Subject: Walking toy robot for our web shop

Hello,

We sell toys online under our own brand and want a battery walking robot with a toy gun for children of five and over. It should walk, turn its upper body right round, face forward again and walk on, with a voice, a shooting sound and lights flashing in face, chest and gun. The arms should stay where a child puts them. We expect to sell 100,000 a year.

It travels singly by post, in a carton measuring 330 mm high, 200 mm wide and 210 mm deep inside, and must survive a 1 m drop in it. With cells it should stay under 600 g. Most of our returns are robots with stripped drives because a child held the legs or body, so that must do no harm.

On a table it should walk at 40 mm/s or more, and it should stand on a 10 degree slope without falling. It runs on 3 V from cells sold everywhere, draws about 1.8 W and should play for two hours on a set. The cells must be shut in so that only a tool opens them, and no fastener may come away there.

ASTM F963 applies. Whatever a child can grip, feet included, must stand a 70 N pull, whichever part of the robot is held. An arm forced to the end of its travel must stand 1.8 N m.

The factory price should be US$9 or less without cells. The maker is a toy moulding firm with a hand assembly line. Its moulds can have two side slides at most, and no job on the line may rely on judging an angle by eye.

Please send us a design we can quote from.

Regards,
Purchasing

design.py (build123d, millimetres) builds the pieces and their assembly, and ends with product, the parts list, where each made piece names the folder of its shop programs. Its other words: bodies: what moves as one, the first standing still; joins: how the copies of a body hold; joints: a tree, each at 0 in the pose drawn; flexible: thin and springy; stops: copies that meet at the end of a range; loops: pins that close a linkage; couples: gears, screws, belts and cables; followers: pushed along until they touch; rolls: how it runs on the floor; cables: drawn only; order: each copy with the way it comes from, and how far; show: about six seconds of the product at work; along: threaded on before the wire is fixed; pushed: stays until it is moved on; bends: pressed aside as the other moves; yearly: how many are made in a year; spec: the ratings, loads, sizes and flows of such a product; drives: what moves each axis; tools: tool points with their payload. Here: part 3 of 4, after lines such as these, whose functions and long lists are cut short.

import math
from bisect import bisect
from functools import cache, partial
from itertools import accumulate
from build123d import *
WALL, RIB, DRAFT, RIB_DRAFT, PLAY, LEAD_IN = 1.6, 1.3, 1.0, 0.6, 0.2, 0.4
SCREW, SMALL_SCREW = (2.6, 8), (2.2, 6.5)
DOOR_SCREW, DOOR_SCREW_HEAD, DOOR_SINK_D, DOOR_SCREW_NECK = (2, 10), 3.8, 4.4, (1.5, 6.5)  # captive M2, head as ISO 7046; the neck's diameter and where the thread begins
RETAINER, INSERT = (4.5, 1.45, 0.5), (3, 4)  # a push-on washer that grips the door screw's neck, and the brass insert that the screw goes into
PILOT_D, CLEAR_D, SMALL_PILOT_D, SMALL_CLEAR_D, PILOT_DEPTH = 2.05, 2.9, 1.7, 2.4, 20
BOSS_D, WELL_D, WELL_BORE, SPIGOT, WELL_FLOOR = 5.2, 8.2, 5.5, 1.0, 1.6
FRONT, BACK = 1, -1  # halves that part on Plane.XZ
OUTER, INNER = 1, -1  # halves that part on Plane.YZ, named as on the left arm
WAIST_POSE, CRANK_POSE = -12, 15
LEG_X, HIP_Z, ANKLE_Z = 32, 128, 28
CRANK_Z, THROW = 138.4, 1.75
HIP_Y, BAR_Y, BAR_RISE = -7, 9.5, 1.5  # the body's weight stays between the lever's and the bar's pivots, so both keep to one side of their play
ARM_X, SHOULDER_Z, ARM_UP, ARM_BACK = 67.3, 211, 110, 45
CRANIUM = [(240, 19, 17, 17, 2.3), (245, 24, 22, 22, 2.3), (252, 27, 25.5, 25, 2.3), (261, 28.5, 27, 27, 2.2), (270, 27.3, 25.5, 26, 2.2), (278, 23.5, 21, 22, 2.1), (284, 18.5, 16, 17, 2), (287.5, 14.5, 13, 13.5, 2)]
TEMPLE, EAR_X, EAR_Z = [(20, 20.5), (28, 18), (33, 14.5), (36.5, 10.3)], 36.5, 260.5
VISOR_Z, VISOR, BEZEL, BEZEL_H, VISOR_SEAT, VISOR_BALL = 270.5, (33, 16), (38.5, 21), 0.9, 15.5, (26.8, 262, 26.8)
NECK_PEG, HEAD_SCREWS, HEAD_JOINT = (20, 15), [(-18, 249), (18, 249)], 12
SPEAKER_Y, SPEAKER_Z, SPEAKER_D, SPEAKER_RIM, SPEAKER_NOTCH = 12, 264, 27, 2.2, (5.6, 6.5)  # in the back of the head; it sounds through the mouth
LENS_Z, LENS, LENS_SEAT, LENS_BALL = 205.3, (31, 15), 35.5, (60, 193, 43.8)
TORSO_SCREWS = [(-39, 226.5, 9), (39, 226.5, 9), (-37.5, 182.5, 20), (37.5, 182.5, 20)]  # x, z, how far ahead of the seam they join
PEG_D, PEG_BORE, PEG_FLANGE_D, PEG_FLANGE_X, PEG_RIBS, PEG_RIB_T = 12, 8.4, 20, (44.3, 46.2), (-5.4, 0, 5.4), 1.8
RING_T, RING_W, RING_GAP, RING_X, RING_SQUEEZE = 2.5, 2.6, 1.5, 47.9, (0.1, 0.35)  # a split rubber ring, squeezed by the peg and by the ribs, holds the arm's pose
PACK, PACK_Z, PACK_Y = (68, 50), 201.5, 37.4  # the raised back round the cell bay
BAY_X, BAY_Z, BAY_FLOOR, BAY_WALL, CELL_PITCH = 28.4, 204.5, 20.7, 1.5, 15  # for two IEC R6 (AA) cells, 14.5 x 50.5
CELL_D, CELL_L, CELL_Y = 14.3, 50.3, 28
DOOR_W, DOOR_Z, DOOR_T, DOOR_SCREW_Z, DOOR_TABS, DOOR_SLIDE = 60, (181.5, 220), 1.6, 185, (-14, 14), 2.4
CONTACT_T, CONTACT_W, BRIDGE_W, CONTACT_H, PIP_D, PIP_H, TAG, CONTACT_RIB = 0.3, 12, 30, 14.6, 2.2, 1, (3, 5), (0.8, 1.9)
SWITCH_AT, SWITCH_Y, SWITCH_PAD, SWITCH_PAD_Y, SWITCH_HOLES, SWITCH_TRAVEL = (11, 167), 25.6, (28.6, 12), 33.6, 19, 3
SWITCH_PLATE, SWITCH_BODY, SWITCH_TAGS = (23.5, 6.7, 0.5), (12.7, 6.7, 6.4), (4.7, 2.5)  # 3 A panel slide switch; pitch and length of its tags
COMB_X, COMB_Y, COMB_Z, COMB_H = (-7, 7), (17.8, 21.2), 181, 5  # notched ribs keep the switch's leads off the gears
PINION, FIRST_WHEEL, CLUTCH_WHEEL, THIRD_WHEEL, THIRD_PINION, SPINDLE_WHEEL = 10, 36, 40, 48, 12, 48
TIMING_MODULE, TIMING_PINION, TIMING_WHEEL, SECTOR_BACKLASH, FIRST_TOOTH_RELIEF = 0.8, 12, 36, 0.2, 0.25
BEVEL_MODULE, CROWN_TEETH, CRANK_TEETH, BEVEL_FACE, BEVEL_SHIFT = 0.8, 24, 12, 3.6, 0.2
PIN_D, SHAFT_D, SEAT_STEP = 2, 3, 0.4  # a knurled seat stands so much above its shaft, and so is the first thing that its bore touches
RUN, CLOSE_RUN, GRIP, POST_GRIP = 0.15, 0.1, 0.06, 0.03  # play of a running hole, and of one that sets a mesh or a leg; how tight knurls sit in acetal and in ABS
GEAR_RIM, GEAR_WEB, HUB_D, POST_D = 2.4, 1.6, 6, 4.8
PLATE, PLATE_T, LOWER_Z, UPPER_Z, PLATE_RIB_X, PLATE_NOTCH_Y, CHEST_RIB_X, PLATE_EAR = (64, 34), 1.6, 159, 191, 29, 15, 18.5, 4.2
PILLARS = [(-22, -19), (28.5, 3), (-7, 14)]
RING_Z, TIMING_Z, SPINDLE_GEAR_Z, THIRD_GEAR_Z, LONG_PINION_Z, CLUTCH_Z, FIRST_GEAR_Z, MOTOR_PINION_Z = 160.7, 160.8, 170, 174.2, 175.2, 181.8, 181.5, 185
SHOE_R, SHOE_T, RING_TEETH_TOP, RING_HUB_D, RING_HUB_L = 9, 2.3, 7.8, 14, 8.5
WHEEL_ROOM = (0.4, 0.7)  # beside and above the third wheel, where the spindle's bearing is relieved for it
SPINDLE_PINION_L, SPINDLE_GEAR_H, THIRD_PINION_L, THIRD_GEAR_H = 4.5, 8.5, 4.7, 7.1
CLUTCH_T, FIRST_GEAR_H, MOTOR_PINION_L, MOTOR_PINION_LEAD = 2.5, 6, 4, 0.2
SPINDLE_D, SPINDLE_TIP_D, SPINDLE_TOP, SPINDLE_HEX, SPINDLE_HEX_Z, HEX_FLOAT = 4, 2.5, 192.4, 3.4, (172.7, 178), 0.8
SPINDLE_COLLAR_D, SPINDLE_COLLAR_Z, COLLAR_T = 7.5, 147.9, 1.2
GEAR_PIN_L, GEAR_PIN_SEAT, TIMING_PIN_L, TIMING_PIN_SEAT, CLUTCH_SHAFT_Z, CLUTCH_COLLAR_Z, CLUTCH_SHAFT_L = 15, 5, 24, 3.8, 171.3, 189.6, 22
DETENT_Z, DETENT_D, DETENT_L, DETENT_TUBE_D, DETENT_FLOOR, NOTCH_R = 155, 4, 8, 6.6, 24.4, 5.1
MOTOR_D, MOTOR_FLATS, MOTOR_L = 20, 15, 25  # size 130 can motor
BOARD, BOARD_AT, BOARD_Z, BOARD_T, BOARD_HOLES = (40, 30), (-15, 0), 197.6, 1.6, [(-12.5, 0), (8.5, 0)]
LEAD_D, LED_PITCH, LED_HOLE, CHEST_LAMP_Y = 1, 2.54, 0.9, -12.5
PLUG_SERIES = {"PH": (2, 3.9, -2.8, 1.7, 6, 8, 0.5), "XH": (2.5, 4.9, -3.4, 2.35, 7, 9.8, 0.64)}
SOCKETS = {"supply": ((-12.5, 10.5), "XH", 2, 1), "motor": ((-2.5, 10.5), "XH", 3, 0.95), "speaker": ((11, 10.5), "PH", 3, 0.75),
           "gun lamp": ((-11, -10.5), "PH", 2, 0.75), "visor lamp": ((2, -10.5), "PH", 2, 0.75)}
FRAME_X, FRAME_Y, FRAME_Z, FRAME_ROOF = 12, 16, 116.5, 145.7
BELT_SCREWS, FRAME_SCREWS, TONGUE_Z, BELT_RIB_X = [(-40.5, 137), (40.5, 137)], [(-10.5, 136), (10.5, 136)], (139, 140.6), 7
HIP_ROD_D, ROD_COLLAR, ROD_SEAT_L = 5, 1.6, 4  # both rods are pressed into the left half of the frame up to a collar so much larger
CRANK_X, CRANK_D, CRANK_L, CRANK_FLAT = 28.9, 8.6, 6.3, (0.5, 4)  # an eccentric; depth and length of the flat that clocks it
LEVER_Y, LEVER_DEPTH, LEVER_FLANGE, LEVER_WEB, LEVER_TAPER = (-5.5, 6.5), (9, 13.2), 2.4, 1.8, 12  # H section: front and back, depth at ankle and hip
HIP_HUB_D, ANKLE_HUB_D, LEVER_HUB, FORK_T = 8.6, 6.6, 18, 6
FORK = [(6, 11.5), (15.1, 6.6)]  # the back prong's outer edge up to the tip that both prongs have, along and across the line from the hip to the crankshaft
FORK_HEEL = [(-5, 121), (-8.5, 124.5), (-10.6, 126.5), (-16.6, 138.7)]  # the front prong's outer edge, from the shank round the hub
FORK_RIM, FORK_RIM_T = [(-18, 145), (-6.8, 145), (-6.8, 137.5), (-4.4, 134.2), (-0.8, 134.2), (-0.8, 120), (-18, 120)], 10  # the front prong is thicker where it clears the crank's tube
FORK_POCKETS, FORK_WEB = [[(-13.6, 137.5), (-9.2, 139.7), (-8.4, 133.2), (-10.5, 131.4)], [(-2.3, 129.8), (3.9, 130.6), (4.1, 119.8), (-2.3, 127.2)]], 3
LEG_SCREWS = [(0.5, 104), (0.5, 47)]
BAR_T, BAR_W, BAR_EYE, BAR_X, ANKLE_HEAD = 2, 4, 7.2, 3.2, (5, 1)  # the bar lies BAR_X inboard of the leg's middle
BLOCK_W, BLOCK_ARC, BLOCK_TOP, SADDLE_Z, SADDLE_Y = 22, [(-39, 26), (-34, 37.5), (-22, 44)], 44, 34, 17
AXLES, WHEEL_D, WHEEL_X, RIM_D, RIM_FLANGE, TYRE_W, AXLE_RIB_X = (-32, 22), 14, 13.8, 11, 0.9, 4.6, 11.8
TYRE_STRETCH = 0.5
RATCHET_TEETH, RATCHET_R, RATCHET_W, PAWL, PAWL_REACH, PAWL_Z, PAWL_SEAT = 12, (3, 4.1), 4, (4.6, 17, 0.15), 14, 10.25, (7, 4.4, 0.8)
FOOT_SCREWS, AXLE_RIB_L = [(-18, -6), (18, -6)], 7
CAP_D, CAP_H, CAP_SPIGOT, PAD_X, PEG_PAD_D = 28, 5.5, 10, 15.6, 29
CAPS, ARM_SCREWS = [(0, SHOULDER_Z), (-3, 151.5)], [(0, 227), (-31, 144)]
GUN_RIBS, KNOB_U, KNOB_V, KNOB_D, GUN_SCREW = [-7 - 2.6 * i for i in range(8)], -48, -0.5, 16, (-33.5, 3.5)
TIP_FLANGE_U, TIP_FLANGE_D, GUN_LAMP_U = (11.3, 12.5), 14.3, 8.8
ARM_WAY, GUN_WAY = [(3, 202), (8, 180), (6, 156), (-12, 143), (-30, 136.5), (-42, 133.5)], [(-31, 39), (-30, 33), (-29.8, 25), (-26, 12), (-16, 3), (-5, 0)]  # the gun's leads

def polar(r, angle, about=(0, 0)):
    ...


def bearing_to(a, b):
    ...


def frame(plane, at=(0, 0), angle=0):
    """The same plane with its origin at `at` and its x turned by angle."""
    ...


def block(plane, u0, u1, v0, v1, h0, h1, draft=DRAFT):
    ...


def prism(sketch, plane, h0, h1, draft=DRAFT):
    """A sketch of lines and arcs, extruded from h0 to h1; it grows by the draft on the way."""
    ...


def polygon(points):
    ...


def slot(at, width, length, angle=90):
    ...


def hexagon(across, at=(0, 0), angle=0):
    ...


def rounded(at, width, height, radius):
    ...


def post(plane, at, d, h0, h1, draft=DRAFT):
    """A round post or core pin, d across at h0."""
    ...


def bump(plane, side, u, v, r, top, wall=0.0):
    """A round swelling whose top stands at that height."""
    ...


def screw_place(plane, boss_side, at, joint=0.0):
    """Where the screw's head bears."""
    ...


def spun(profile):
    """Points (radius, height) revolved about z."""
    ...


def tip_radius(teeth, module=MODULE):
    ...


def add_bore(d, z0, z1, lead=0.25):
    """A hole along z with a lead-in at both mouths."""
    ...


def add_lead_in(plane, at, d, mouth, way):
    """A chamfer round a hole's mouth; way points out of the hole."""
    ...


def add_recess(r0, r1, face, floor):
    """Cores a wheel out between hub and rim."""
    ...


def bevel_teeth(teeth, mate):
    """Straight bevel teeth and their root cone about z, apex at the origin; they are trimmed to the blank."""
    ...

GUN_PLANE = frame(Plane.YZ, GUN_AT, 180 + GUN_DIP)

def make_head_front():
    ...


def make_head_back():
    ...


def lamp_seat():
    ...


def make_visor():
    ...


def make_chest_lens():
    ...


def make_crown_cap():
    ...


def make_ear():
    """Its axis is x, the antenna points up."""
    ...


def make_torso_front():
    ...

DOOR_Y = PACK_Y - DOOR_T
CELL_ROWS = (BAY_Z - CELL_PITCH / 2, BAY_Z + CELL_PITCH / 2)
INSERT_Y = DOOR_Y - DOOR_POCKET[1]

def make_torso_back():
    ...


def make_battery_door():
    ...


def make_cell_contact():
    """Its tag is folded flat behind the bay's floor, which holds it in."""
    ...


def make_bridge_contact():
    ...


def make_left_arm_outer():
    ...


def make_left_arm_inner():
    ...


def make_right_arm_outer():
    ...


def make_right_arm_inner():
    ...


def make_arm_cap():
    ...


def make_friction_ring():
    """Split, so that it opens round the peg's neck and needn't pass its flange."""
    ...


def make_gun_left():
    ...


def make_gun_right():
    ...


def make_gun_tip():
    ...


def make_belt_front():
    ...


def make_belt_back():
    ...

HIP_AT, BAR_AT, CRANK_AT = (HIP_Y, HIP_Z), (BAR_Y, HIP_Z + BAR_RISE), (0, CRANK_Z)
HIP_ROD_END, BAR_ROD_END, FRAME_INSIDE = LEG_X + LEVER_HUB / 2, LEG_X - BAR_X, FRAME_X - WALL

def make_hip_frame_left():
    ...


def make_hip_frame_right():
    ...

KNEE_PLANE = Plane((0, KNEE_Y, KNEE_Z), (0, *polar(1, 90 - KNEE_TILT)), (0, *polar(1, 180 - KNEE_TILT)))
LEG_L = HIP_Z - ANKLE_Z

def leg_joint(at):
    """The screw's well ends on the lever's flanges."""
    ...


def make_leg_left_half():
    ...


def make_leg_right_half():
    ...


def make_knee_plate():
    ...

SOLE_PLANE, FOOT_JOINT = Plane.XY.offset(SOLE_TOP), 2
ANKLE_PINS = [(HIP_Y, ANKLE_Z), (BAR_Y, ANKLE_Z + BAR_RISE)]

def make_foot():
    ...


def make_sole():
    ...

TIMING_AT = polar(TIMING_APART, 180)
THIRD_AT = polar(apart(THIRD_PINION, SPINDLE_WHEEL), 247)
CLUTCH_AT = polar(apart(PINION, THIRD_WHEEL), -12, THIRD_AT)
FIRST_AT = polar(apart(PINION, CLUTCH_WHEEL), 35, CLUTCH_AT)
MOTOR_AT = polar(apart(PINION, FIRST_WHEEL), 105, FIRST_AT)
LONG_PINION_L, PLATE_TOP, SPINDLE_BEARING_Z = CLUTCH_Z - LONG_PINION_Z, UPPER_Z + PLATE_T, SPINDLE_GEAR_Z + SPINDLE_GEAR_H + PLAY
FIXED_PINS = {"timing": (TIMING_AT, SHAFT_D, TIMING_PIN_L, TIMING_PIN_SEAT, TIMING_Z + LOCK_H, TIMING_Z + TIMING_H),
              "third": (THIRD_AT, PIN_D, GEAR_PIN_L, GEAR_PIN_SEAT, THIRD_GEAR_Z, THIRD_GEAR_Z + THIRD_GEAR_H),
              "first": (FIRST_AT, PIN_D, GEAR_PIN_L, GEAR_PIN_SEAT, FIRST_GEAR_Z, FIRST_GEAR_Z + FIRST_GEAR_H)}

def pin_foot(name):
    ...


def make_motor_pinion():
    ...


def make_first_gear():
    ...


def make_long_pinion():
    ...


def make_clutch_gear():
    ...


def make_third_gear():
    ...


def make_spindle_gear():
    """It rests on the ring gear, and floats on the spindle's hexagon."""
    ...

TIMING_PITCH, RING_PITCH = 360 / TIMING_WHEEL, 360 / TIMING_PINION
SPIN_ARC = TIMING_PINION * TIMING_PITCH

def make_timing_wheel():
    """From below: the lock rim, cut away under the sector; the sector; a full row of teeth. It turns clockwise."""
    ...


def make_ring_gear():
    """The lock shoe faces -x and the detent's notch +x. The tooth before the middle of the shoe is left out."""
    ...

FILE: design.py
CROWN_BACK, CROWN_HUB = FRAME_ROOF - PLAY - CRANK_Z, (2.8, SPINDLE_COLLAR_Z - CRANK_Z)
CRANK_PINION_BACK, CRANK_PINION_HUB = 9.8, (5, FRAME_INSIDE - PLAY)


def make_crown_gear():
    """The pitch cone's apex is the origin."""
    with BuildPart() as gear:
        add(bevel_teeth(CROWN_TEETH, CRANK_TEETH))
        add(post(Plane.XY, (0, 0), BEVEL_MODULE * (CROWN_TEETH + 1), 0, CROWN_BACK, 0), mode=Mode.INTERSECT)
        add(post(Plane.XY, (0, 0), HUB_D, CROWN_BACK, CROWN_HUB[1], -RIB_DRAFT))
        add(post(Plane.XY, (0, 0), HUB_D, CROWN_HUB[0], CROWN_BACK - 1, 0))
        add_bore(SHAFT_D - GRIP, *CROWN_HUB)
    return gear.part


def make_crank_pinion():
    """The pitch cone's apex is the origin."""
    with BuildPart() as gear:
        add(bevel_teeth(CRANK_TEETH, CROWN_TEETH))
        add(post(Plane.XY, (0, 0), 12, 0, CRANK_PINION_BACK, 0), mode=Mode.INTERSECT)
        add(post(Plane.XY, (0, 0), HUB_D, CRANK_PINION_BACK, CRANK_PINION_HUB[1], 0))
        add(post(Plane.XY, (0, 0), 5.3, CRANK_PINION_HUB[0], 7, 0))
        add_bore(SHAFT_D + SEAT_STEP - GRIP, *CRANK_PINION_HUB, 0.15)
    return gear.part


def make_crank():
    """An eccentric with its throw on +x. The flat in its bore clocks it before the knurl bites, and stops it."""
    depth, length = CRANK_FLAT
    with BuildPart() as bore:
        add(post(Plane.XY, (0, 0), SHAFT_D - GRIP, 0, CRANK_L, 0))
        add(block(Plane.XY, -SHAFT_D, depth - SHAFT_D / 2, -SHAFT_D, SHAFT_D, CRANK_L - length, CRANK_L, 0), mode=Mode.SUBTRACT)
    with BuildPart() as crank:
        add(post(Plane.XY, (THROW, 0), CRANK_D, 0, CRANK_L, -RIB_DRAFT))
        chamfer(crank.edges().sort_by(Axis.Z)[-1], LEAD_IN)
        add(bore.part, mode=Mode.SUBTRACT)
        add_lead_in(Plane.XY, (0, 0), SHAFT_D - GRIP, 0, -1)
    return crank.part


def make_detent():
    r = DETENT_D / 2
    with BuildPart() as plunger:
        with BuildSketch(Plane.XZ):
            with BuildLine():
                Polyline((r, r), (r, DETENT_L - 0.1), (r - 0.1, DETENT_L), (0, DETENT_L), (0, 0))
                TangentArc((0, 0), (r, r), tangent=(1, 0))
            make_face()
        revolve(axis=Axis.Z)
    return plunger.part


def plate_outline():
    with BuildSketch() as outline:
        RectangleRounded(*PLATE, 1.5)
        with Locations(CLUTCH_AT, THIRD_AT, *(at for at in PILLARS if abs(at[1]) + PLATE_EAR > PLATE[1] / 2)):
            Circle(PLATE_EAR)
        with GridLocations(2 * PLATE_RIB_X, 2 * PLATE_NOTCH_Y + 4, 2, 2):
            Rectangle(RIB + 0.3, 4, mode=Mode.SUBTRACT)
    return outline.sketch


# place, top, outer diameter, hole and its depth
LOWER_POSTS = [*((at, under - PLAY, d + POST_D - PIN_D, d - POST_GRIP, seat) for at, d, _, seat, under, _ in FIXED_PINS.values()),
               (CLUTCH_AT, LONG_PINION_Z - PLAY, POST_D, PIN_D + CLOSE_RUN, 4), *((at, UPPER_Z + 0.6, BOSS_D, PILOT_D + 0.08, 9) for at in PILLARS)]


def make_gearbox_base():
    with BuildPart() as base:
        with BuildSketch(Plane.XY.offset(LOWER_Z)):
            add(plate_outline())
        extrude(amount=PLATE_T)
        add_bore(RING_HUB_D + PLAY, LOWER_Z, LOWER_Z + PLATE_T, 0.2)
        for at, top, d, hole, depth in LOWER_POSTS:
            add(post(Plane.XY, at, d, top, LOWER_Z + 0.5, RIB_DRAFT))
            add(post(Plane.XY, at, hole, top, top - depth, -RIB_DRAFT * (at in PILLARS)), mode=Mode.SUBTRACT)
            add_lead_in(Plane.XY, at, hole, top, 1)
            if top - depth > LOWER_Z + 3:
                add(post(Plane.XY, at, d - 2.6, top - depth - 1.2, LOWER_Z - 1, RIB_DRAFT), mode=Mode.SUBTRACT)
    return base.part


def motor_section(grow=0.0):
    with BuildSketch() as section:
        Circle(MOTOR_D / 2 + grow)
        Rectangle(MOTOR_FLATS + 2 * grow, 30, mode=Mode.INTERSECT)
    return section.sketch


BOARD_POSTS = [(BOARD_AT[0] + x, BOARD_AT[1] + y) for x, y in BOARD_HOLES]


def make_gearbox_cover():
    beside, above = WHEEL_ROOM
    wheel_room = post(Plane.XY, THIRD_AT, 2 * (tip_radius(THIRD_WHEEL) + beside), THIRD_GEAR_Z + THIRD_GEAR_H + above, SPINDLE_BEARING_Z - PLAY, RIB_DRAFT)
    with BuildPart() as cover:
        with BuildSketch(Plane.XY.offset(UPPER_Z)):
            add(plate_outline())
        extrude(amount=PLATE_T)
        for at in PILLARS:
            add(post(Plane.XY, at, BOSS_D + 0.15, UPPER_Z + 0.6, UPPER_Z - 0.1, 8), mode=Mode.SUBTRACT)
            add(post(Plane.XY, at, CLEAR_D, UPPER_Z, PLATE_TOP, 0), mode=Mode.SUBTRACT)
        # a domed bearing for the clutch shaft; hanging ones steady the spindle and the fixed pins, and keep their wheels down
        add(post(Plane.XY, CLUTCH_AT, POST_D, PLATE_TOP, UPPER_Z + 3.9, -3))
        add(post(Plane.XY, CLUTCH_AT, PIN_D + CLOSE_RUN, UPPER_Z, UPPER_Z + 2.7, 0), mode=Mode.SUBTRACT)
        add_lead_in(Plane.XY, CLUTCH_AT, PIN_D + CLOSE_RUN, UPPER_Z, -1)
        add(post(Plane.XY, (0, 0), SPINDLE_TIP_D + POST_D - PIN_D, SPINDLE_BEARING_Z, UPPER_Z + 0.5, RIB_DRAFT) - wheel_room)
        add(post(Plane.XY, (0, 0), SPINDLE_TIP_D + CLOSE_RUN, SPINDLE_BEARING_Z, PLATE_TOP, RIB_DRAFT), mode=Mode.SUBTRACT)
        add_lead_in(Plane.XY, (0, 0), SPINDLE_TIP_D + CLOSE_RUN, SPINDLE_BEARING_Z, -1)
        for name, (at, d, length, _, _, top) in FIXED_PINS.items():
            floor = pin_foot(name) + length + PLAY
            add(post(Plane.XY, at, d + POST_D - PIN_D, top + PLAY, UPPER_Z + 0.5, RIB_DRAFT))
            add(post(Plane.XY, at, d + CLOSE_RUN, floor, top + PLAY, RIB_DRAFT), mode=Mode.SUBTRACT)
            add_lead_in(Plane.XY, at, d + CLOSE_RUN, top + PLAY, -1)
            if floor < UPPER_Z - 3:
                add(post(Plane.XY, at, d + 0.3, floor + 1.2, PLATE_TOP, RIB_DRAFT), mode=Mode.SUBTRACT)
        # the cradle centres the motor and keys its flats; a rib in the chest keeps it down
        seat = frame(Plane.XY, MOTOR_AT)
        add(prism(motor_section(1.5), seat, PLATE_TOP, PLATE_TOP + 9, -RIB_DRAFT))
        add(prism(motor_section(-0.03), seat, PLATE_TOP, PLATE_TOP + 3, 0), mode=Mode.SUBTRACT)
        add(prism(motor_section(-0.03), seat, PLATE_TOP + 3, PLATE_TOP + 9, 2), mode=Mode.SUBTRACT)
        add(post(Plane.XY, MOTOR_AT, 6.7, UPPER_Z - 1, PLATE_TOP, 0), mode=Mode.SUBTRACT)
        for at in BOARD_POSTS:
            add(post(Plane.XY, at, 4.4, BOARD_Z, PLATE_TOP - 0.5))
            add(post(Plane.XY, at, SMALL_PILOT_D + 0.05, BOARD_Z, BOARD_Z - 5.5, -RIB_DRAFT), mode=Mode.SUBTRACT)
    return cover.part


FORK_ANGLE, FORK_REACH = bearing_to(HIP_AT, CRANK_AT), math.dist(HIP_AT, CRANK_AT)
LEVER_HUBS = [(HIP_AT, HIP_HUB_D, HIP_ROD_D), (ANKLE_PINS[0], ANKLE_HUB_D, SHAFT_D)]


def make_leg_lever():
    """It stands as in the leg: an H section between two long hubs, and a fork that takes the crank."""
    (front, back), (shallow, deep) = LEVER_Y, LEVER_DEPTH
    shank = polygon([(front, ANKLE_Z - 2.5), (back, ANKLE_Z + LEVER_TAPER), (back, HIP_Z - LEVER_TAPER), (front, HIP_Z + 2)])
    along = Pos(*HIP_AT) * Rot(0, 0, FORK_ANGLE)
    prongs = [tuple((along * Pos(s, t)).position)[:2] for s, t in [FORK[-1], *((s, -t) for s, t in FORK[::-1])]]
    with BuildSketch() as fork:
        add(polygon([*FORK_HEEL, *prongs, (back - 0.3, HIP_Z - LEVER_TAPER)]))
        start = FORK_REACH - THROW - CRANK_D / 2 - PLAY
        add(along * slot((start + CRANK_D, 0), CRANK_D + RUN, 2 * CRANK_D, 0), mode=Mode.SUBTRACT)
    with BuildSketch() as rim:
        add(fork.sketch)
        add(polygon(FORK_RIM), mode=Mode.INTERSECT)
    with BuildSketch() as pocket:
        add(shank)
        offset(amount=-LEVER_FLANGE, kind=Kind.INTERSECTION)
        fillet(pocket.vertices(), 0.5)
    with BuildSketch(Plane.YZ.offset(FORK_WEB / 2)) as fork_pockets:
        add([polygon(points) for points in FORK_POCKETS])
        fillet(fork_pockets.vertices(), 0.8)
    with BuildPart() as lever:
        add(prism(shank, Plane.YZ, 0, deep / 2, -RIB_DRAFT))
        split(bisect_by=Plane((shallow / 2, 0, ANKLE_Z), z_dir=(LEG_L, 0, (shallow - deep) / 2)), keep=Keep.BOTTOM)
        add(prism(fork.sketch, Plane.YZ, 0, FORK_T / 2, 0))
        add(prism(rim.sketch, Plane.YZ, FORK_T / 2, FORK_RIM_T / 2, -RIB_DRAFT))
        extrude(fork_pockets.sketch, amount=(FORK_RIM_T - FORK_WEB) / 2, taper=-RIB_DRAFT, mode=Mode.SUBTRACT)
        add(prism(pocket.sketch, Plane.YZ, LEVER_WEB / 2, deep, RIB_DRAFT), mode=Mode.SUBTRACT)
        for at, d, pin in LEVER_HUBS:
            add(post(Plane.YZ, at, d, 0, LEVER_HUB / 2, -DRAFT))
            add(post(Plane.YZ, at, pin + CLOSE_RUN, 0, LEVER_HUB / 2, 0), mode=Mode.SUBTRACT)
            add_lead_in(Plane.YZ, at, pin + CLOSE_RUN, LEVER_HUB / 2, 1)
        for at in LEG_SCREWS:
            add(post(Plane.YZ, at, BOSS_D + 0.3, 0, LEVER_WEB, 0), mode=Mode.SUBTRACT)
        mirror(about=Plane.YZ)
    return lever.part


def bar_outline():
    with BuildSketch() as outline:
        add(rounded((LEG_L / 2, 0), LEG_L, BAR_W, 0.5))
        with Locations((0, 0), (LEG_L, 0)):
            Circle(BAR_EYE / 2)
    return outline.sketch


def make_levelling_bar():
    with BuildPart() as bar:
        with BuildSketch():
            add(bar_outline())
            with Locations((0, 0), (LEG_L, 0)):
                Circle((SHAFT_D + CLOSE_RUN) / 2, mode=Mode.SUBTRACT)
        extrude(amount=BAR_T)
    return bar.part


def make_wheel():
    width = TYRE_W + RIM_FLANGE
    with BuildPart() as wheel:
        add(spun([(0, 0), (RIM_D / 2 + 0.6, 0), (RIM_D / 2 + 0.6, RIM_FLANGE), (RIM_D / 2, RIM_FLANGE), (RIM_D / 2 - 0.05, width - 0.3), (RIM_D / 2 - 0.3, width), (0, width)]))
        add_recess(2.2, RIM_D / 2 - 1.2, width, 1.4)
        add_bore(PIN_D - GRIP, 0, width)
    return wheel.part


def make_tyre():
    with BuildPart() as tyre:
        with BuildSketch():
            Circle(WHEEL_D / 2)
            Circle((RIM_D - TYRE_STRETCH) / 2, mode=Mode.SUBTRACT)
        extrude(amount=TYRE_W)
        fillet(tyre.edges().filter_by(GeomType.CIRCLE).group_by(SortBy.RADIUS)[-1], 0.5)
    return tyre.part


def make_ratchet():
    """A steep face lies on +y; it runs free anticlockwise."""
    step = 360 / RATCHET_TEETH
    with BuildPart() as ratchet:
        with BuildSketch():
            add(polygon([polar(r, 90 + k * step) for k in range(RATCHET_TEETH) for r in RATCHET_R]))
        extrude(amount=RATCHET_W / 2, both=True)
        add_bore(PIN_D + SEAT_STEP - GRIP, -RATCHET_W / 2, RATCHET_W / 2)
    return ratchet.part


def pawl_outline():
    """The screw is the origin; the tip points to -y."""
    w, length = PAWL[0] / 2, PAWL[1]
    return [(-w, 0.15 - PAWL_REACH), (w, 0.15 - PAWL_REACH), (w, length - PAWL_REACH), (-w, length - PAWL_REACH)]


def make_pawl():
    with BuildPart() as pawl:
        with BuildSketch() as flat:
            add(polygon(pawl_outline()))
            fillet(flat.vertices(), 0.3)
            Circle(SMALL_CLEAR_D / 2, mode=Mode.SUBTRACT)
        extrude(amount=PAWL[2])
    return pawl.part

# ---------------------------------------------------------------- steel wire; what carries torque is pressed on a knurl, up to a shoulder or flush with the end
def pin_profile(start, *steps):
    """A stepped pin, chamfered at both ends. Each step is a diameter and the height at which it ends."""
    c, (first, _), (last, end) = 0.3, steps[0], steps[-1]
    shoulders = [(d / 2, z) for (a, z), (b, _) in zip(steps, steps[1:]) for d in (a, b)]
    return [(0, start), (first / 2 - c, start), (first / 2, start + c), *shoulders, (last / 2, end - c), (last / 2 - c, end), (0, end)]


def rod_profile(d, end):
    return pin_profile(-end, (d, FRAME_INSIDE - COLLAR_T), (d + ROD_COLLAR, FRAME_INSIDE), (d + SEAT_STEP, FRAME_INSIDE + ROD_SEAT_L), (d, end))


CRANKSHAFT_END, AXLE_END = CRANK_X + CRANK_L, WHEEL_X + RIM_FLANGE + TYRE_W
SPINDLE = pin_profile(CRANK_Z + CROWN_HUB[0], (SHAFT_D, SPINDLE_COLLAR_Z), (SPINDLE_COLLAR_D, SPINDLE_COLLAR_Z + COLLAR_T), (SPINDLE_D, SPINDLE_HEX_Z[1]), (SPINDLE_TIP_D, SPINDLE_TOP))
CRANKSHAFT = pin_profile(-CRANKSHAFT_END, (SHAFT_D, CRANK_PINION_HUB[0] - COLLAR_T), (SHAFT_D + ROD_COLLAR, CRANK_PINION_HUB[0]), (SHAFT_D + SEAT_STEP, CRANK_PINION_HUB[1]), (SHAFT_D, CRANKSHAFT_END))
AXLE = pin_profile(-AXLE_END, (PIN_D, -RATCHET_W / 2 - COLLAR_T), (PIN_D + ROD_COLLAR, -RATCHET_W / 2), (PIN_D + SEAT_STEP, RATCHET_W / 2), (PIN_D, AXLE_END))
CLUTCH_SHAFT = pin_profile(CLUTCH_SHAFT_Z, (PIN_D, CLUTCH_Z), (PIN_D + SEAT_STEP, CLUTCH_COLLAR_Z), (4.2, CLUTCH_COLLAR_Z + COLLAR_T), (PIN_D, CLUTCH_SHAFT_Z + CLUTCH_SHAFT_L))
HIP_ROD, BAR_ROD = rod_profile(HIP_ROD_D, HIP_ROD_END), rod_profile(SHAFT_D, BAR_ROD_END)
GEAR_PIN, TIMING_PIN = pin_profile(0, (PIN_D, GEAR_PIN_L)), pin_profile(0, (SHAFT_D, TIMING_PIN_L))
ANKLE_PIN = pin_profile(-BLOCK_W / 2, (SHAFT_D, BLOCK_W / 2), (ANKLE_HEAD[0], BLOCK_W / 2 + ANKLE_HEAD[1]))


def turned_pin(profile):
    with BuildPart() as pin:
        with BuildSketch(Plane.XZ):
            add(polygon(profile))
        revolve(axis=Axis.Z)
    return pin.part


def make_spindle():
    with BuildPart() as spindle:
        add(turned_pin(SPINDLE))
        with BuildSketch(Plane.XY.offset(SPINDLE_HEX_Z[0])):
            Circle(SPINDLE_D)
            add(hexagon(SPINDLE_HEX), mode=Mode.SUBTRACT)
        extrude(amount=SPINDLE_HEX_Z[1] - SPINDLE_HEX_Z[0], mode=Mode.SUBTRACT)
    return spindle.part


def make_crankshaft():
    """The flats at its ends face opposite ways, and so set the cranks 180 degrees apart."""
    depth, length = CRANK_FLAT
    with BuildPart() as shaft:
        add(turned_pin(CRANKSHAFT))
        for way in (1, -1):
            add(block(Plane.XY, *sorted((way * (depth - SHAFT_D / 2), -way * SHAFT_D)), -SHAFT_D, SHAFT_D, way * (CRANKSHAFT_END - length), way * CRANKSHAFT_END, 0), mode=Mode.SUBTRACT)
    return shaft.part


def make_axle():
    return turned_pin(AXLE)


def make_gear_pin():
    return turned_pin(GEAR_PIN)


def make_timing_pin():
    return turned_pin(TIMING_PIN)


def make_ankle_pin():
    return turned_pin(ANKLE_PIN)


def make_clutch_shaft():
    return turned_pin(CLUTCH_SHAFT)


def make_hip_rod():
    return turned_pin(HIP_ROD)


def make_bar_rod():
    return turned_pin(BAR_ROD)


# ---------------------------------------------------------------- springs: wire, outer diameter, active coils, free length, fitted length
DETENT_X = NOTCH_R + DETENT_D / 2 * (math.sqrt(2) - 1)  # the nose, seated in the square notch
DETENT_SPRING = (0.6, 3.8, 10, 13.9, DETENT_FLOOR - DETENT_X - DETENT_L)
CLUTCH_SPRING = (0.4, 4.2, 3.5, 7.7, CLUTCH_COLLAR_Z - CLUTCH_Z - CLUTCH_T)
CELL_PLUS_X = BAY_X - CONTACT_T - PIP_H
CELL_SPRING = (0.5, 5.4, 3, 8, CELL_PLUS_X - CELL_L + BAY_X - CONTACT_T)
# It stands between the axle's collar and a rib of the sole, drawn with the axle in the middle of its end play, and draws one wheel against the sole with 4 N.
TOE_SPRING = (0.4, 3.6, 8, 13, AXLE_RIB_X - RATCHET_W / 2 - COLLAR_T - 0.05)


def coil(wire, outer, active, free, fitted):
    with BuildPart() as spring:
        with BuildSketch():
            Circle(outer / 2)
            Circle(outer / 2 - wire, mode=Mode.SUBTRACT)
        extrude(amount=fitted)
    return spring.part


def make_detent_spring():
    return coil(*DETENT_SPRING)


def make_clutch_spring():
    return coil(*CLUTCH_SPRING)


def make_cell_spring():
    return coil(*CELL_SPRING)


def make_toe_spring():
    return coil(*TOE_SPRING)


CHEST_LAMP_AT = (-BOARD_AT[0], CHEST_LAMP_Y)


def make_board():
    with BuildPart() as board:
        with BuildSketch():
            Rectangle(*BOARD)
            with Locations(*BOARD_HOLES):
                Circle(SMALL_CLEAR_D / 2, mode=Mode.SUBTRACT)
            for at, pitch, ways, hole in [*((at, PLUG_SERIES[series][0], ways, hole) for at, series, ways, hole in SOCKETS.values()), (CHEST_LAMP_AT, LED_PITCH, 2, LED_HOLE)]:
                with Locations(at):
                    with GridLocations(pitch, 0, ways, 1):
                        Circle(hole / 2, mode=Mode.SUBTRACT)
        extrude(amount=BOARD_T)
    return board.part


# ================================================================ bought parts
def tapping_screw(d, length):
    with BuildPart() as screw:
        add(spun([(0, -length), (0.1 * d, -length), (d / 2, 0.8 * d - length), (d / 2, 0), (0.95 * d, 0), (0.95 * d, 0.48 * d), (0.63 * d, 0.83 * d), (0, 0.83 * d)]))
        with BuildSketch(Plane.XY.offset(0.83 * d)):
            Rectangle(d, 0.22 * d)
            Rectangle(0.22 * d, d)
        extrude(amount=-0.4 * d, mode=Mode.SUBTRACT)
    return screw.part


def make_screw():
    return tapping_screw(*SCREW)


def make_small_screw():
    return tapping_screw(*SMALL_SCREW)


def make_door_screw():
    """The top of its head is z = 0."""
    (d, length), (neck, thread), r = DOOR_SCREW, DOOR_SCREW_NECK, DOOR_SCREW_HEAD / 2
    with BuildPart() as screw:
        add(spun([(0, -length), (neck / 2, -length), (d / 2, 0.25 - length), (d / 2, -thread), (neck / 2, -thread), (neck / 2, (neck - DOOR_SINK_D) / 2), (r, r - DOOR_SINK_D / 2), (r, 0), (0, 0)]))
        with BuildSketch():
            Rectangle(0.85 * d, 0.22 * d)
            Rectangle(0.22 * d, 0.85 * d)
        extrude(amount=-0.4 * d, mode=Mode.SUBTRACT)
    return screw.part


def tube(outer, bore, length):
    with BuildPart() as part:
        with BuildSketch():
            Circle(outer / 2)
            Circle(bore / 2, mode=Mode.SUBTRACT)
        extrude(amount=-length)
    return part.part


def make_retaining_washer():
    return tube(*RETAINER)


def make_insert():
    return tube(INSERT[0], DOOR_SCREW[0], INSERT[1])


def make_motor():
    with BuildPart() as can:
        add(prism(motor_section(), Plane.XY, 0, -MOTOR_L, 0))
        add([post(Plane.XY, (0, 0), 10, -MOTOR_L, -MOTOR_L - 2, 0), post(Plane.XY, (0, 0), 6, 0, 1.6, 0)])
        with BuildSketch(Plane.XY.offset(-MOTOR_L)):
            with GridLocations(0, 15, 1, 2):
                Rectangle(2, 0.4)
        extrude(amount=-1.8)
        add(post(Plane.XY, (0, 0), PIN_D + 0.06, 1.6, -MOTOR_L, 0), mode=Mode.SUBTRACT)
    return can.part


def make_motor_shaft():
    with BuildPart() as shaft:
        add(post(Plane.XY, (0, 0), PIN_D, 0.05 - MOTOR_L, 9.5, 0))
    return shaft.part


def make_cell():
    r = CELL_D / 2
    return turned_pin([(0, 0), (r - 0.4, 0), (r, 0.5), (r, 48.6), (r - 0.4, 49.1), (2.55, 49.1), (2.55, CELL_L), (0, CELL_L)])


def make_lamp():
    with BuildPart() as led:
        add(spun([(0, 0), (2.9, 0), (2.9, 1), (2.5, 1), (2.5, 6.1), (0, 6.1)]))
        add(bump(Plane.XY, 1, 0, 0, 2.5, 8.6))
        with BuildSketch():
            with GridLocations(2.5, 0, 2, 1):
                Rectangle(0.5, 0.5)
        extrude(amount=-4)
    return led.part


def make_chest_lamp():
    """Its leads are formed at right angles; it stands on z = 0 and looks along -y."""
    height = LENS_Z - BOARD_Z - BOARD_T
    with BuildPart() as led:
        with Locations(Plane((0, -3.75, height), (1, 0, 0), (0, -1, 0))):
            add(make_lamp())
        with BuildSketch(Plane.XY.offset(height)):
            with GridLocations(2.5, 0, 2, 1):
                Rectangle(0.5, 0.5)
        extrude(amount=-height - 3)
    return led.part


def make_speaker():
    r = SPEAKER_D / 2
    with BuildPart() as speaker:
        add(spun([(0, -0.9), (4, -1.3), (r - 1.5, -0.4), (r - 1.5, 0), (r, 0), (r, -SPEAKER_RIM), (r - 1, -SPEAKER_RIM), (r - 3, -3), (7, -3), (7, -5), (0, -5)]))
        with BuildSketch(Plane.XY.offset(-3)):
            with Locations((0, 8.8)):
                with GridLocations(4, 0, 2, 1):
                    Rectangle(2, 2)
        extrude(amount=-0.6)
    return speaker.part


def make_switch():
    """Its mounting plate's face is z = 0."""
    (length, width, depth), (pitch, tag) = SWITCH_BODY, SWITCH_TAGS
    with BuildPart() as switch:
        with BuildSketch():
            Rectangle(*SWITCH_PLATE[:2])
            with GridLocations(SWITCH_HOLES, 0, 2, 1):
                Circle(SMALL_CLEAR_D / 2, mode=Mode.SUBTRACT)
        extrude(amount=-SWITCH_PLATE[2])
        add(block(Plane.XY, -length / 2, length / 2, -width / 2, width / 2, 0, -depth, 0))
        with BuildSketch(Plane.XY.offset(-depth)):
            with GridLocations(pitch, 0, 3, 1):
                Rectangle(0.8, 2)
        extrude(amount=-tag)
        add(block(Plane.XY, -1.5 - SWITCH_TRAVEL / 2, 1.5 + SWITCH_TRAVEL / 2, -1.55, 1.55, 0, -3, 0), mode=Mode.SUBTRACT)
    return switch.part


def make_switch_knob():
    with BuildPart() as knob:
        add(block(Plane.XY, -1.5, 1.5, -1.5, 1.5, -2.95, 10, 0))
    return knob.part


def socket(name):
    """A JST header with its keyed plug in it."""
    _, series, ways, _ = SOCKETS[name]
    pitch, beyond_pins, front, back, bare, mated, pin = PLUG_SERIES[series]
    w = (pitch * (ways - 1) + beyond_pins) / 2
    with BuildPart() as header:
        add(block(Plane.XY, -w, w, front, back, 0, bare, 0))
        add(block(Plane.XY, 0.05 - w, w - 0.05, front + 0.8, back - 0.2, bare, mated, 0))
        with BuildSketch():
            with GridLocations(pitch, 0, ways, 1):
                Rectangle(pin, pin)
        extrude(amount=-3)
    return header.part


def make_supply_socket():
    return socket("supply")


def make_motor_socket():
    return socket("motor")


def make_speaker_socket():
    return socket("speaker")


def make_socket():
    return socket("gun lamp")


# ================================================================ where the copies stand
TURN = Rot(0, 0, WAIST_POSE)
X, Y, Z = Vector(1, 0, 0), Vector(0, 1, 0), Vector(0, 0, 1)
SIDES = {"left": 1, "right": -1}


def pointing(origin, z, x=None):
    return Location(Plane(origin, x_dir=x, z_dir=z))


def crank_pin(way):
    """y and z of a crank's centre from the crankshaft; the two stand 180 degrees apart."""
    return polar(way * THROW, FORK_ANGLE - CRANK_POSE)


def swing(way):
    """How far a leg stands forward, in degrees."""
    y, z = crank_pin(way)
    return FORK_ANGLE - bearing_to(HIP_AT, (y, CRANK_Z + z))


def leg_at(way):
    return Pos(way * LEG_X, *HIP_AT) * Rot(-swing(way), 0, 0) * Pos(0, -HIP_Y, -HIP_Z)


def foot_at(way):
    down, ahead = polar(LEG_L, swing(way))
    return Pos(way * LEG_X, -ahead, LEG_L - down)


def arm_at(way):
    return TURN * Pos(way * ARM_X, 0, 0)


def in_mesh(angle, teeth, at, other_teeth, other_at):
    """The angle at which the other gear meshes with this one."""
    way = bearing_to(at, other_at)
    return way + 180 + 180 / other_teeth + (way - angle) * teeth / other_teeth


SPINDLE_ANGLE, TIMING_ANGLE = RING_PITCH / 2, WAIST_POSE * TIMING_PINION / TIMING_WHEEL
THIRD_ANGLE = in_mesh(SPINDLE_ANGLE - WAIST_POSE, SPINDLE_WHEEL, (0, 0), THIRD_PINION, THIRD_AT)
CLUTCH_ANGLE = in_mesh(THIRD_ANGLE, THIRD_WHEEL, THIRD_AT, PINION, CLUTCH_AT)
FIRST_ANGLE = in_mesh(CLUTCH_ANGLE, CLUTCH_WHEEL, CLUTCH_AT, PINION, FIRST_AT)
MOTOR_ANGLE = in_mesh(FIRST_ANGLE, FIRST_WHEEL, FIRST_AT, PINION, MOTOR_AT)


def in_gearbox(at, z, angle=0):
    return TURN * Pos(*at, z) * Rot(0, 0, angle)


def on_gun(u):
    return arm_at(-1) * pointing(GUN_PLANE.from_local_coords((u, 0)), GUN_PLANE.x_dir, X)


VISOR_AT, LENS_AT = TURN * pointing((0, -VISOR_SEAT, VISOR_Z), -Y, X), TURN * pointing((0, -LENS_SEAT, LENS_Z), -Y, X)
LAMPS = [VISOR_AT * Pos(0, 0, lamp_seat() - 1), on_gun(GUN_LAMP_U)]
SWITCH_PLACE, BOARD_PLACE = TURN * pointing((SWITCH_AT[0], SWITCH_Y, SWITCH_AT[1]), Y, X), in_gearbox(BOARD_AT, BOARD_Z)
SPEAKER_PLACE = TURN * pointing((0, SPEAKER_Y, SPEAKER_Z), -Y, -X)
SOCKET_PLACES = {name: BOARD_PLACE * Pos(*at, BOARD_T) for name, (at, *_) in SOCKETS.items()}
CONTACTS = [TURN * pointing((-BAY_X, BAY_FLOOR, z), X, -Z) for z in CELL_ROWS]
ROLLERS = [foot_at(way) * Pos(0, y, WHEEL_D / 2) for way in SIDES.values() for y in AXLES]
PAWLS = [foot_at(way) * Pos(0, y + PAWL_REACH, PAWL_Z) for way in SIDES.values() for y in AXLES]
SCREWS = {
    "gearbox": [in_gearbox(at, PLATE_TOP) for at in PILLARS],
    "frame": [screw_place(Plane.YZ, OUTER, at) for at in FRAME_SCREWS],
    "belt": [screw_place(Plane.XZ, FRONT, at) for at in BELT_SCREWS],
    **{f"{hand} leg": [leg_at(way) * screw_place(Plane.YZ, INNER, at, leg_joint(at)) for at in LEG_SCREWS] for hand, way in SIDES.items()},
    **{f"{hand} foot": [foot_at(way) * screw_place(SOLE_PLANE, 1, at, FOOT_JOINT) for at in FOOT_SCREWS] for hand, way in SIDES.items()},
    **{f"{hand} arm": [arm_at(way) * screw_place(Plane.YZ, way, at) for at in ARM_SCREWS] for hand, way in SIDES.items()},
    "gun": [arm_at(-1) * screw_place(GUN_PLANE, INNER, GUN_SCREW)],
    "head": [TURN * screw_place(Plane.XZ, FRONT, at, HEAD_JOINT) for at in HEAD_SCREWS],
    "torso": [TURN * screw_place(Plane.XZ, FRONT, (x, z), joint) for x, z, joint in TORSO_SCREWS],
}

if __name__ == "__main__":
    ear, cap, lamp, cell, cell_contact, lamp_socket = make_ear(), make_arm_cap(), make_lamp(), make_cell(), make_cell_contact(), make_socket()
    gear_pin, crank, ankle_pin, toe_spring = make_gear_pin(), make_crank(), make_ankle_pin(), make_toe_spring()
    lever, bar, leg_left, leg_right, knee = make_leg_lever(), make_levelling_bar(), make_leg_left_half(), make_leg_right_half(), make_knee_plate()
    foot, sole, axle, wheel, tyre, ratchet, pawl = make_foot(), make_sole(), make_axle(), make_wheel(), make_tyre(), make_ratchet(), make_pawl()
    screw, small_screw, cell_spring, friction_ring, ways = make_screw(), make_small_screw(), make_cell_spring(), make_friction_ring(), SIDES.values()
    assembly = Compound(children=[
        Pos() * make_hip_frame_left(),  # Hip frame left-1
        Pos() * make_hip_frame_right(),  # Hip frame right-1
        Pos() * make_belt_front(),  # Belt front-1
        Pos() * make_belt_back(),  # Belt back-1
        Pos(0, 0, RING_Z) * make_ring_gear(),  # Ring gear-1
        pointing((DETENT_X, 0, DETENT_Z), X) * make_detent(),  # Detent-1
        pointing((DETENT_X + DETENT_L, 0, DETENT_Z), X) * make_detent_spring(),  # Detent spring-1
        Rot(0, 0, SPINDLE_ANGLE) * make_spindle(),  # Spindle-1
        Pos(0, 0, SPINDLE_GEAR_Z) * Rot(0, 0, SPINDLE_ANGLE) * make_spindle_gear(),  # Spindle gear-1
        Pos(0, 0, CRANK_Z) * make_crown_gear(),  # Crown gear-1
        pointing((0, *CRANK_AT), X, (0, *crank_pin(1))) * make_crankshaft(),  # Crankshaft-1
        pointing((0, *CRANK_AT), X, Z) * Rot(0, 0, 180 / CRANK_TEETH) * make_crank_pinion(),  # Crank pinion-1
        *[pointing((way * CRANK_X, *CRANK_AT), way * X, (0, *crank_pin(way))) * crank for way in ways],  # Crank
        pointing((0, *HIP_AT), X) * make_hip_rod(),  # Hip rod-1
        pointing((0, *BAR_AT), X) * make_bar_rod(),  # Bar rod-1
        *[leg_at(way) * lever for way in ways],  # Leg lever
        *[Pos(way * BAR_ROD_END, *BAR_AT) * Rot(-swing(way), 0, 0) * pointing((0, 0, 0), -way * X, -Z) * bar for way in ways],  # Levelling bar
        *[leg_at(way) * leg_left for way in ways],  # Leg left half
        *[leg_at(way) * leg_right for way in ways],  # Leg right half
        *[leg_at(way) * Location(KNEE_PLANE) * knee for way in ways],  # Knee plate
        *[foot_at(way) * foot for way in ways],  # Foot
        *[foot_at(way) * sole for way in ways],  # Sole
        *[foot_at(way) * pointing((0, *at), X) * ankle_pin for way in ways for at in ANKLE_PINS],  # Ankle pin
        *[place * pointing((0, 0, 0), X) * axle for place in ROLLERS],  # Axle
        *[place * pointing((0, 0, 0), X, Y) * ratchet for place in ROLLERS],  # Ratchet
        *[place * pointing((-RATCHET_W / 2 - COLLAR_T, 0, 0), -X) * toe_spring for place in ROLLERS[::2]],  # Toe spring
        *[place * pointing((way * WHEEL_X, 0, 0), way * X) * wheel for place in ROLLERS for way in ways],  # Wheel
        *[place * pointing((way * (WHEEL_X + RIM_FLANGE), 0, 0), way * X) * tyre for place in ROLLERS for way in ways],  # Tyre
        *[place * pawl for place in PAWLS],  # Pawl
        TURN * make_gearbox_base(),  # Gearbox base-1
        TURN * make_gearbox_cover(),  # Gearbox cover-1
        in_gearbox(MOTOR_AT, PLATE_TOP) * Rot(180, 0, 0) * make_motor(),  # Motor-1
        in_gearbox(MOTOR_AT, PLATE_TOP) * Rot(180, 0, 0) * make_motor_shaft(),  # Motor shaft-1
        in_gearbox(MOTOR_AT, MOTOR_PINION_Z, MOTOR_ANGLE) * make_motor_pinion(),  # Motor pinion-1
        in_gearbox(FIRST_AT, FIRST_GEAR_Z, FIRST_ANGLE) * make_first_gear(),  # First gear-1
        in_gearbox(CLUTCH_AT, CLUTCH_Z, CLUTCH_ANGLE) * make_clutch_gear(),  # Clutch gear-1
        in_gearbox(CLUTCH_AT, LONG_PINION_Z, CLUTCH_ANGLE) * make_long_pinion(),  # Long pinion-1
        in_gearbox(CLUTCH_AT, 0) * make_clutch_shaft(),  # Clutch shaft-1
        in_gearbox(CLUTCH_AT, CLUTCH_Z + CLUTCH_T) * make_clutch_spring(),  # Clutch spring-1
        in_gearbox(THIRD_AT, THIRD_GEAR_Z, THIRD_ANGLE) * make_third_gear(),  # Third gear-1
        in_gearbox(TIMING_AT, TIMING_Z, TIMING_ANGLE) * make_timing_wheel(),  # Timing wheel-1
        in_gearbox(TIMING_AT, pin_foot("timing")) * make_timing_pin(),  # Timing pin-1
        *[in_gearbox(FIXED_PINS[name][0], pin_foot(name)) * gear_pin for name in ("third", "first")],  # Gear pin
        BOARD_PLACE * make_board(),  # Board-1
        SOCKET_PLACES["supply"] * make_supply_socket(),  # Supply socket-1
        SOCKET_PLACES["motor"] * make_motor_socket(),  # Motor socket-1
        SOCKET_PLACES["speaker"] * make_speaker_socket(),  # Speaker socket-1
        *[SOCKET_PLACES[name] * lamp_socket for name in ("gun lamp", "visor lamp")],  # Socket
        BOARD_PLACE * Pos(*CHEST_LAMP_AT, BOARD_T) * make_chest_lamp(),  # Chest lamp-1
        TURN * make_torso_front(),  # Torso front-1
        TURN * make_torso_back(),  # Torso back-1
        TURN * make_battery_door(),  # Battery door-1
        *[place * cell_contact for place in CONTACTS],  # Cell contact
        TURN * pointing((BAY_X, BAY_FLOOR, BAY_Z), -X, Z) * make_bridge_contact(),  # Bridge contact-1
        *[TURN * pointing((way * (CONTACT_T - BAY_X), CELL_Y, z), way * X) * cell_spring for way, z in zip(ways, CELL_ROWS)],  # Cell spring
        *[TURN * pointing((way * (CELL_PLUS_X - CELL_L), CELL_Y, z), way * X) * cell for way, z in zip(ways, CELL_ROWS)],  # Cell
        SWITCH_PLACE * make_switch(),  # Switch-1
        SWITCH_PLACE * Pos(-SWITCH_TRAVEL / 2, 0, 0) * make_switch_knob(),  # Switch knob-1
        SPEAKER_PLACE * make_speaker(),  # Speaker-1
        LENS_AT * make_chest_lens(),  # Chest lens-1
        TURN * make_head_front(),  # Head front-1
        TURN * make_head_back(),  # Head back-1
        VISOR_AT * make_visor(),  # Visor-1
        Pos(0, 0, CRANIUM[-1][0]) * TURN * make_crown_cap(),  # Crown cap-1
        *[TURN * Rot(0, 0, 90 - 90 * way) * Pos(EAR_X, 0, EAR_Z) * ear for way in ways],  # Ear
        arm_at(1) * make_left_arm_outer(),  # Left arm outer-1
        arm_at(1) * make_left_arm_inner(),  # Left arm inner-1
        arm_at(-1) * make_right_arm_outer(),  # Right arm outer-1
        arm_at(-1) * make_right_arm_inner(),  # Right arm inner-1
        *[TURN * pointing((way * RING_X, 0, SHOULDER_Z), X, (0, *polar(1, 30))) * friction_ring for way in ways],  # Friction ring
        *[arm_at(way) * pointing((way * PAD_X, *at), way * X) * cap for way in ways for at in CAPS],  # Arm cap
        arm_at(-1) * Location(GUN_PLANE) * make_gun_left(),  # Gun left-1
        arm_at(-1) * Location(GUN_PLANE) * make_gun_right(),  # Gun right-1
        on_gun(TIP_FLANGE_U[0]) * make_gun_tip(),  # Gun tip-1
        *[place * lamp for place in LAMPS],  # Lamp
        *[place * screw for places in SCREWS.values() for place in places],  # Screw
        *[place * Pos(0, 0, PAWL[2]) * small_screw for place in PAWLS],  # Small screw
        *[BOARD_PLACE * Pos(*at, BOARD_T) * small_screw for at in BOARD_HOLES],  # Small screw
        *[SWITCH_PLACE * pointing((way * SWITCH_HOLES / 2, 0, -SWITCH_PLATE[2]), -Z) * small_screw for way in ways],  # Small screw
        TURN * pointing((0, PACK_Y, DOOR_SCREW_Z), Y, X) * make_door_screw(),  # Door screw-1
        TURN * pointing((0, DOOR_Y - 0.1, DOOR_SCREW_Z), Y, X) * make_retaining_washer(),  # Retaining washer-1
        TURN * pointing((0, INSERT_Y, DOOR_SCREW_Z), Y, X) * make_insert(),  # Insert-1
    ])


# ================================================================ the product
def spot(place, *point):
    return [round(v, 3) for v in (place * Pos(*point)).position]


def turned_way(*way):
    return [round(v, 5) for v in (TURN * Pos(*way)).position]


def copies(name, *numbers):
    return [f"{name}-{n}" for n in numbers]


def one(*names):
    return [f"{name}-1" for name in names]


def screws(where):
    first = sum(len(places) for _, places in list(SCREWS.items())[:list(SCREWS).index(where)])
    return copies("Screw", *range(first + 1, first + len(SCREWS[where]) + 1))


def made(material, finish, *names, **more):
    return {name: {"folder": name.lower().replace(" ", "_"), "material": material, "finish": finish, **more} for name in names}


def put(names, way=None, travel=20):
    return {"put": [names] if isinstance(names, str) else names, **({"from": list(way), "travel": travel} if way else {})}


def hinge(name, on, at, axis, **more):
    return {"name": name, "type": "hinge", "on": on, "moves": name, "at": at, "axis": list(axis), **more}


UP, DOWN, LEFT, RIGHT = (0, 0, 1), (0, 0, -1), (1, 0, 0), (-1, 0, 0)
AHEAD, BEHIND, TO_LEFT, TO_RIGHT = turned_way(0, -1, 0), turned_way(0, 1, 0), turned_way(1, 0, 0), turned_way(-1, 0, 0)
SWING = math.degrees(math.asin(THROW / FORK_REACH)) + 0.1
ROLLER_NAMES = [f"{hand} {end} roller" for hand in SIDES for end in ("toe", "heel")]
BEVEL_RATIO, TIMING_RATIO = CROWN_TEETH / CRANK_TEETH, TIMING_WHEEL / TIMING_PINION
STRIDE = 4 * LEG_L * math.sin(math.radians(SWING))
SPIN_END, WALK = 360 + WAIST_POSE, (360 - SPIN_ARC) * TIMING_RATIO
BOARD_PARTS = [*one("Supply socket", "Motor socket", "Speaker socket", "Chest lamp"), *copies("Socket", 1, 2)]


def leg_bodies(hand, n):
    return {f"{hand} hip": [f"{name}-{n}" for name in ("Leg lever", "Leg left half", "Leg right half", "Knee plate")] + screws(f"{hand} leg"),
            f"{hand} bar": [f"Levelling bar-{n}"],
            f"{hand} ankle": [f"Sole-{n}", f"Foot-{n}", *screws(f"{hand} foot"), *(c for name in ("Ankle pin", "Pawl", "Small screw") for c in copies(name, 2 * n - 1, 2 * n))]}


def leg_joints(hand, way):
    return [hinge(f"{hand} hip", "hips", [way * LEG_X, *HIP_AT], LEFT, range=[round(swing(way) - SWING, 1), round(swing(way) + SWING, 1)]),
            hinge(f"{hand} bar", "hips", [way * (BAR_ROD_END - BAR_T / 2), *BAR_AT], LEFT, range=[round(swing(way) - SWING, 1), round(swing(way) + SWING, 1)]),
            hinge(f"{hand} ankle", f"{hand} hip", spot(foot_at(way), 0, *ANKLE_PINS[0]), LEFT, range=[round(-swing(way) - SWING, 1), round(SWING - swing(way), 1)]),
            *(hinge(f"{hand} {end} roller", f"{hand} ankle", spot(foot_at(way), 0, y, WHEEL_D / 2), LEFT) for end, y in zip(("toe", "heel"), AXLES))]


def leg_loops(hand, way):
    y, z = crank_pin(way)
    return [{"between": [f"{hand} hip", "crank"], "type": "slot", "at": [way * LEG_X, y, CRANK_Z + z], "axis": list(LEFT), "along": [0, *polar(1, FORK_ANGLE - swing(way))]},
            {"between": [f"{hand} bar", f"{hand} ankle"], "at": spot(foot_at(way), -way * (BAR_X + BAR_T / 2), *ANKLE_PINS[1]), "axis": list(LEFT)}]


def leg_steps(hand, n):
    pair, steps = (2 * n - 1, 2 * n), [put(f"Sole-{n}")]
    for k in pair:
        steps += [{"group": f"roller {k}", "steps": [put(f"Axle-{k}"), put(f"Ratchet-{k}", LEFT, 25), *([put(f"Toe spring-{n}", RIGHT, 20)] if k == pair[0] else []), put(f"Wheel-{2 * k - 1}", LEFT, 10), put(f"Wheel-{2 * k}", RIGHT, 10),
                                                     put(f"Tyre-{2 * k - 1}", LEFT, 8), put(f"Tyre-{2 * k}", RIGHT, 8)]},
                  put(f"@roller {k}", UP, 35), put(f"Pawl-{k}", UP, 25), put(f"Small screw-{k}", UP, 30)]
    return {"group": f"{hand} leg", "steps": [*steps, put(f"Foot-{n}", UP, 20), put(screws(f"{hand} foot"), DOWN, 12),
                                              {"put": [f"Leg lever-{n}"], "path": [[0, ANKLE_HUB_D / 2 + 0.6, 0], [0, 0, 22]]}, put(f"Ankle pin-{pair[0]}", LEFT, 30),
                                              {"put": [f"Levelling bar-{n}"], "path": [[0, 0.7, BAR_EYE + 1.3], [0, 10, 10]]}, put(f"Ankle pin-{pair[1]}", LEFT, 30),
                                              put(f"Leg right half-{n}", RIGHT, 40), put(f"Knee plate-{n}", LEFT, 25), put(f"Leg left half-{n}", LEFT, 35), put(screws(f"{hand} leg"), LEFT, 35)]}


def arm_steps(hand, way, extra=()):
    out, inward, name = turned_way(way, 0, 0), turned_way(-way, 0, 0), hand.capitalize()
    return {"group": f"{hand} arm", "steps": [put(f"{name} arm outer-1"), put(copies("Arm cap", 2 - way, 3 - way), out, 10), *extra, put(f"{name} arm inner-1", inward, 25), put(screws(f"{hand} arm"), inward, 30),
                                              {"put": [f"Friction ring-{(3 - way) // 2}"], "in_place": "opened"}]}


PULL = 70  # newtons, as in the tension test of ASTM F963
TEAL, GOLD, RED = "#1a8ab0 paint", "gold", "translucent #9c0f1a plastic"

# One rail: 3 V from two AA cells in series, 0.6 A on average and 2.4 A at most, through a 1.1 A PTC fuse (it trips from 2.2 A, in seconds) at the board's inlet.
# The 3 A slide switch breaks the plus lead and is the only stop.
# Motor, 0.5 A, 0.55 A with the clutch slipping and 2.1 A for some hundredths of a second as it starts: Q1 (5 A) with a flyback diode, from the motor socket (3 A).
# Speaker, 8 ohm, 0.2 W behind 5.6 ohm: Q2, from the speaker socket.
# Three LEDs, 10 mA each: Q3 and a resistor each; the chest's stands on the board, the others hang on the two lamp sockets. The voice chip U1 drives all three transistors.
# There are no brakes, encoders or sensors. No lead crosses the waist or goes to the chest, which so comes off freely. All leads are 26 AWG
def lead(colour, torso_way, arm_way=()):
    """A wire through points of the torso, and on through points of the right arm."""
    points = [*(("waist", (TURN * Pos(p)).position) for p in torso_way), *(("right shoulder", (arm_at(-1) * Pos(p)).position) for p in arm_way)]
    ways = [(points[min(k + 1, len(points) - 1)][1] - points[max(k - 1, 0)][1]).normalized() for k in range(len(points))]
    return {"d": LEAD_D, "finish": f"{colour} plastic", "through": [[body, [round(v, 2) for v in p], [round(v, 3) for v in way]] for (body, p), way in zip(points, ways)]}


def plug(name, pole):
    """Where a wire leaves its plug, and a point above that. Pole is 1 for plus and -1 for minus."""
    (x, y), series, ways, _ = SOCKETS[name]
    pitch, *_, mated, _ = PLUG_SERIES[series]
    return [(BOARD_AT[0] + x - pole * pitch * (ways - 1) / 2, BOARD_AT[1] + y, BOARD_Z + BOARD_T + mated + rise) for rise in (0, 3)]


def lamp_legs(pole):
    return [(-1.25 * pole, back - VISOR_SEAT - lamp_seat(), VISOR_Z) for back in (8, 5)]


def gun_lead(colour, pole):
    in_gun = [GUN_PLANE.from_local_coords((u, v, -0.7 * pole)) for u, v in GUN_WAY]
    return lead(colour, [*plug("gun lamp", pole), (-32, -6 - pole, 215), (-40, -pole, SHOULDER_Z), (-PEG_FLANGE_X[1], -pole, SHOULDER_Z)],
                [(PAD_X - 4, -pole, SHOULDER_Z), *((-0.7 * pole, y, z) for y, z in ARM_WAY), *in_gun, GUN_PLANE.from_local_coords((GUN_LAMP_U - 4, 0, -1.25 * pole))])

def switch_way(k):
    """Down between the gearbox and the cell bay, and through the combs to the switch's middle or outer tag."""
    x, y = SWITCH_AT[0] + SWITCH_TAGS[0] * k, COMB_Y[1] - 0.7 - 1.3 * k
    combs = [(along, y, COMB_Z) for along in (COMB_X[0] - 4, *COMB_X, COMB_X[1] + 2.5)]
    return [(-19 + 2 * k, 18.1, 203), (-17 + 2 * k, 18.1, 188), *combs, (x + 1.5, 18.2, 176), (x, SWITCH_Y - SWITCH_BODY[2] - 1.5, SWITCH_AT[1] + 1)]


TAGS = [(2.6 - BAY_X, BAY_FLOOR - BAY_WALL - CONTACT_T, z) for z in CELL_ROWS]
POLES = (("red", 1), ("black", -1))
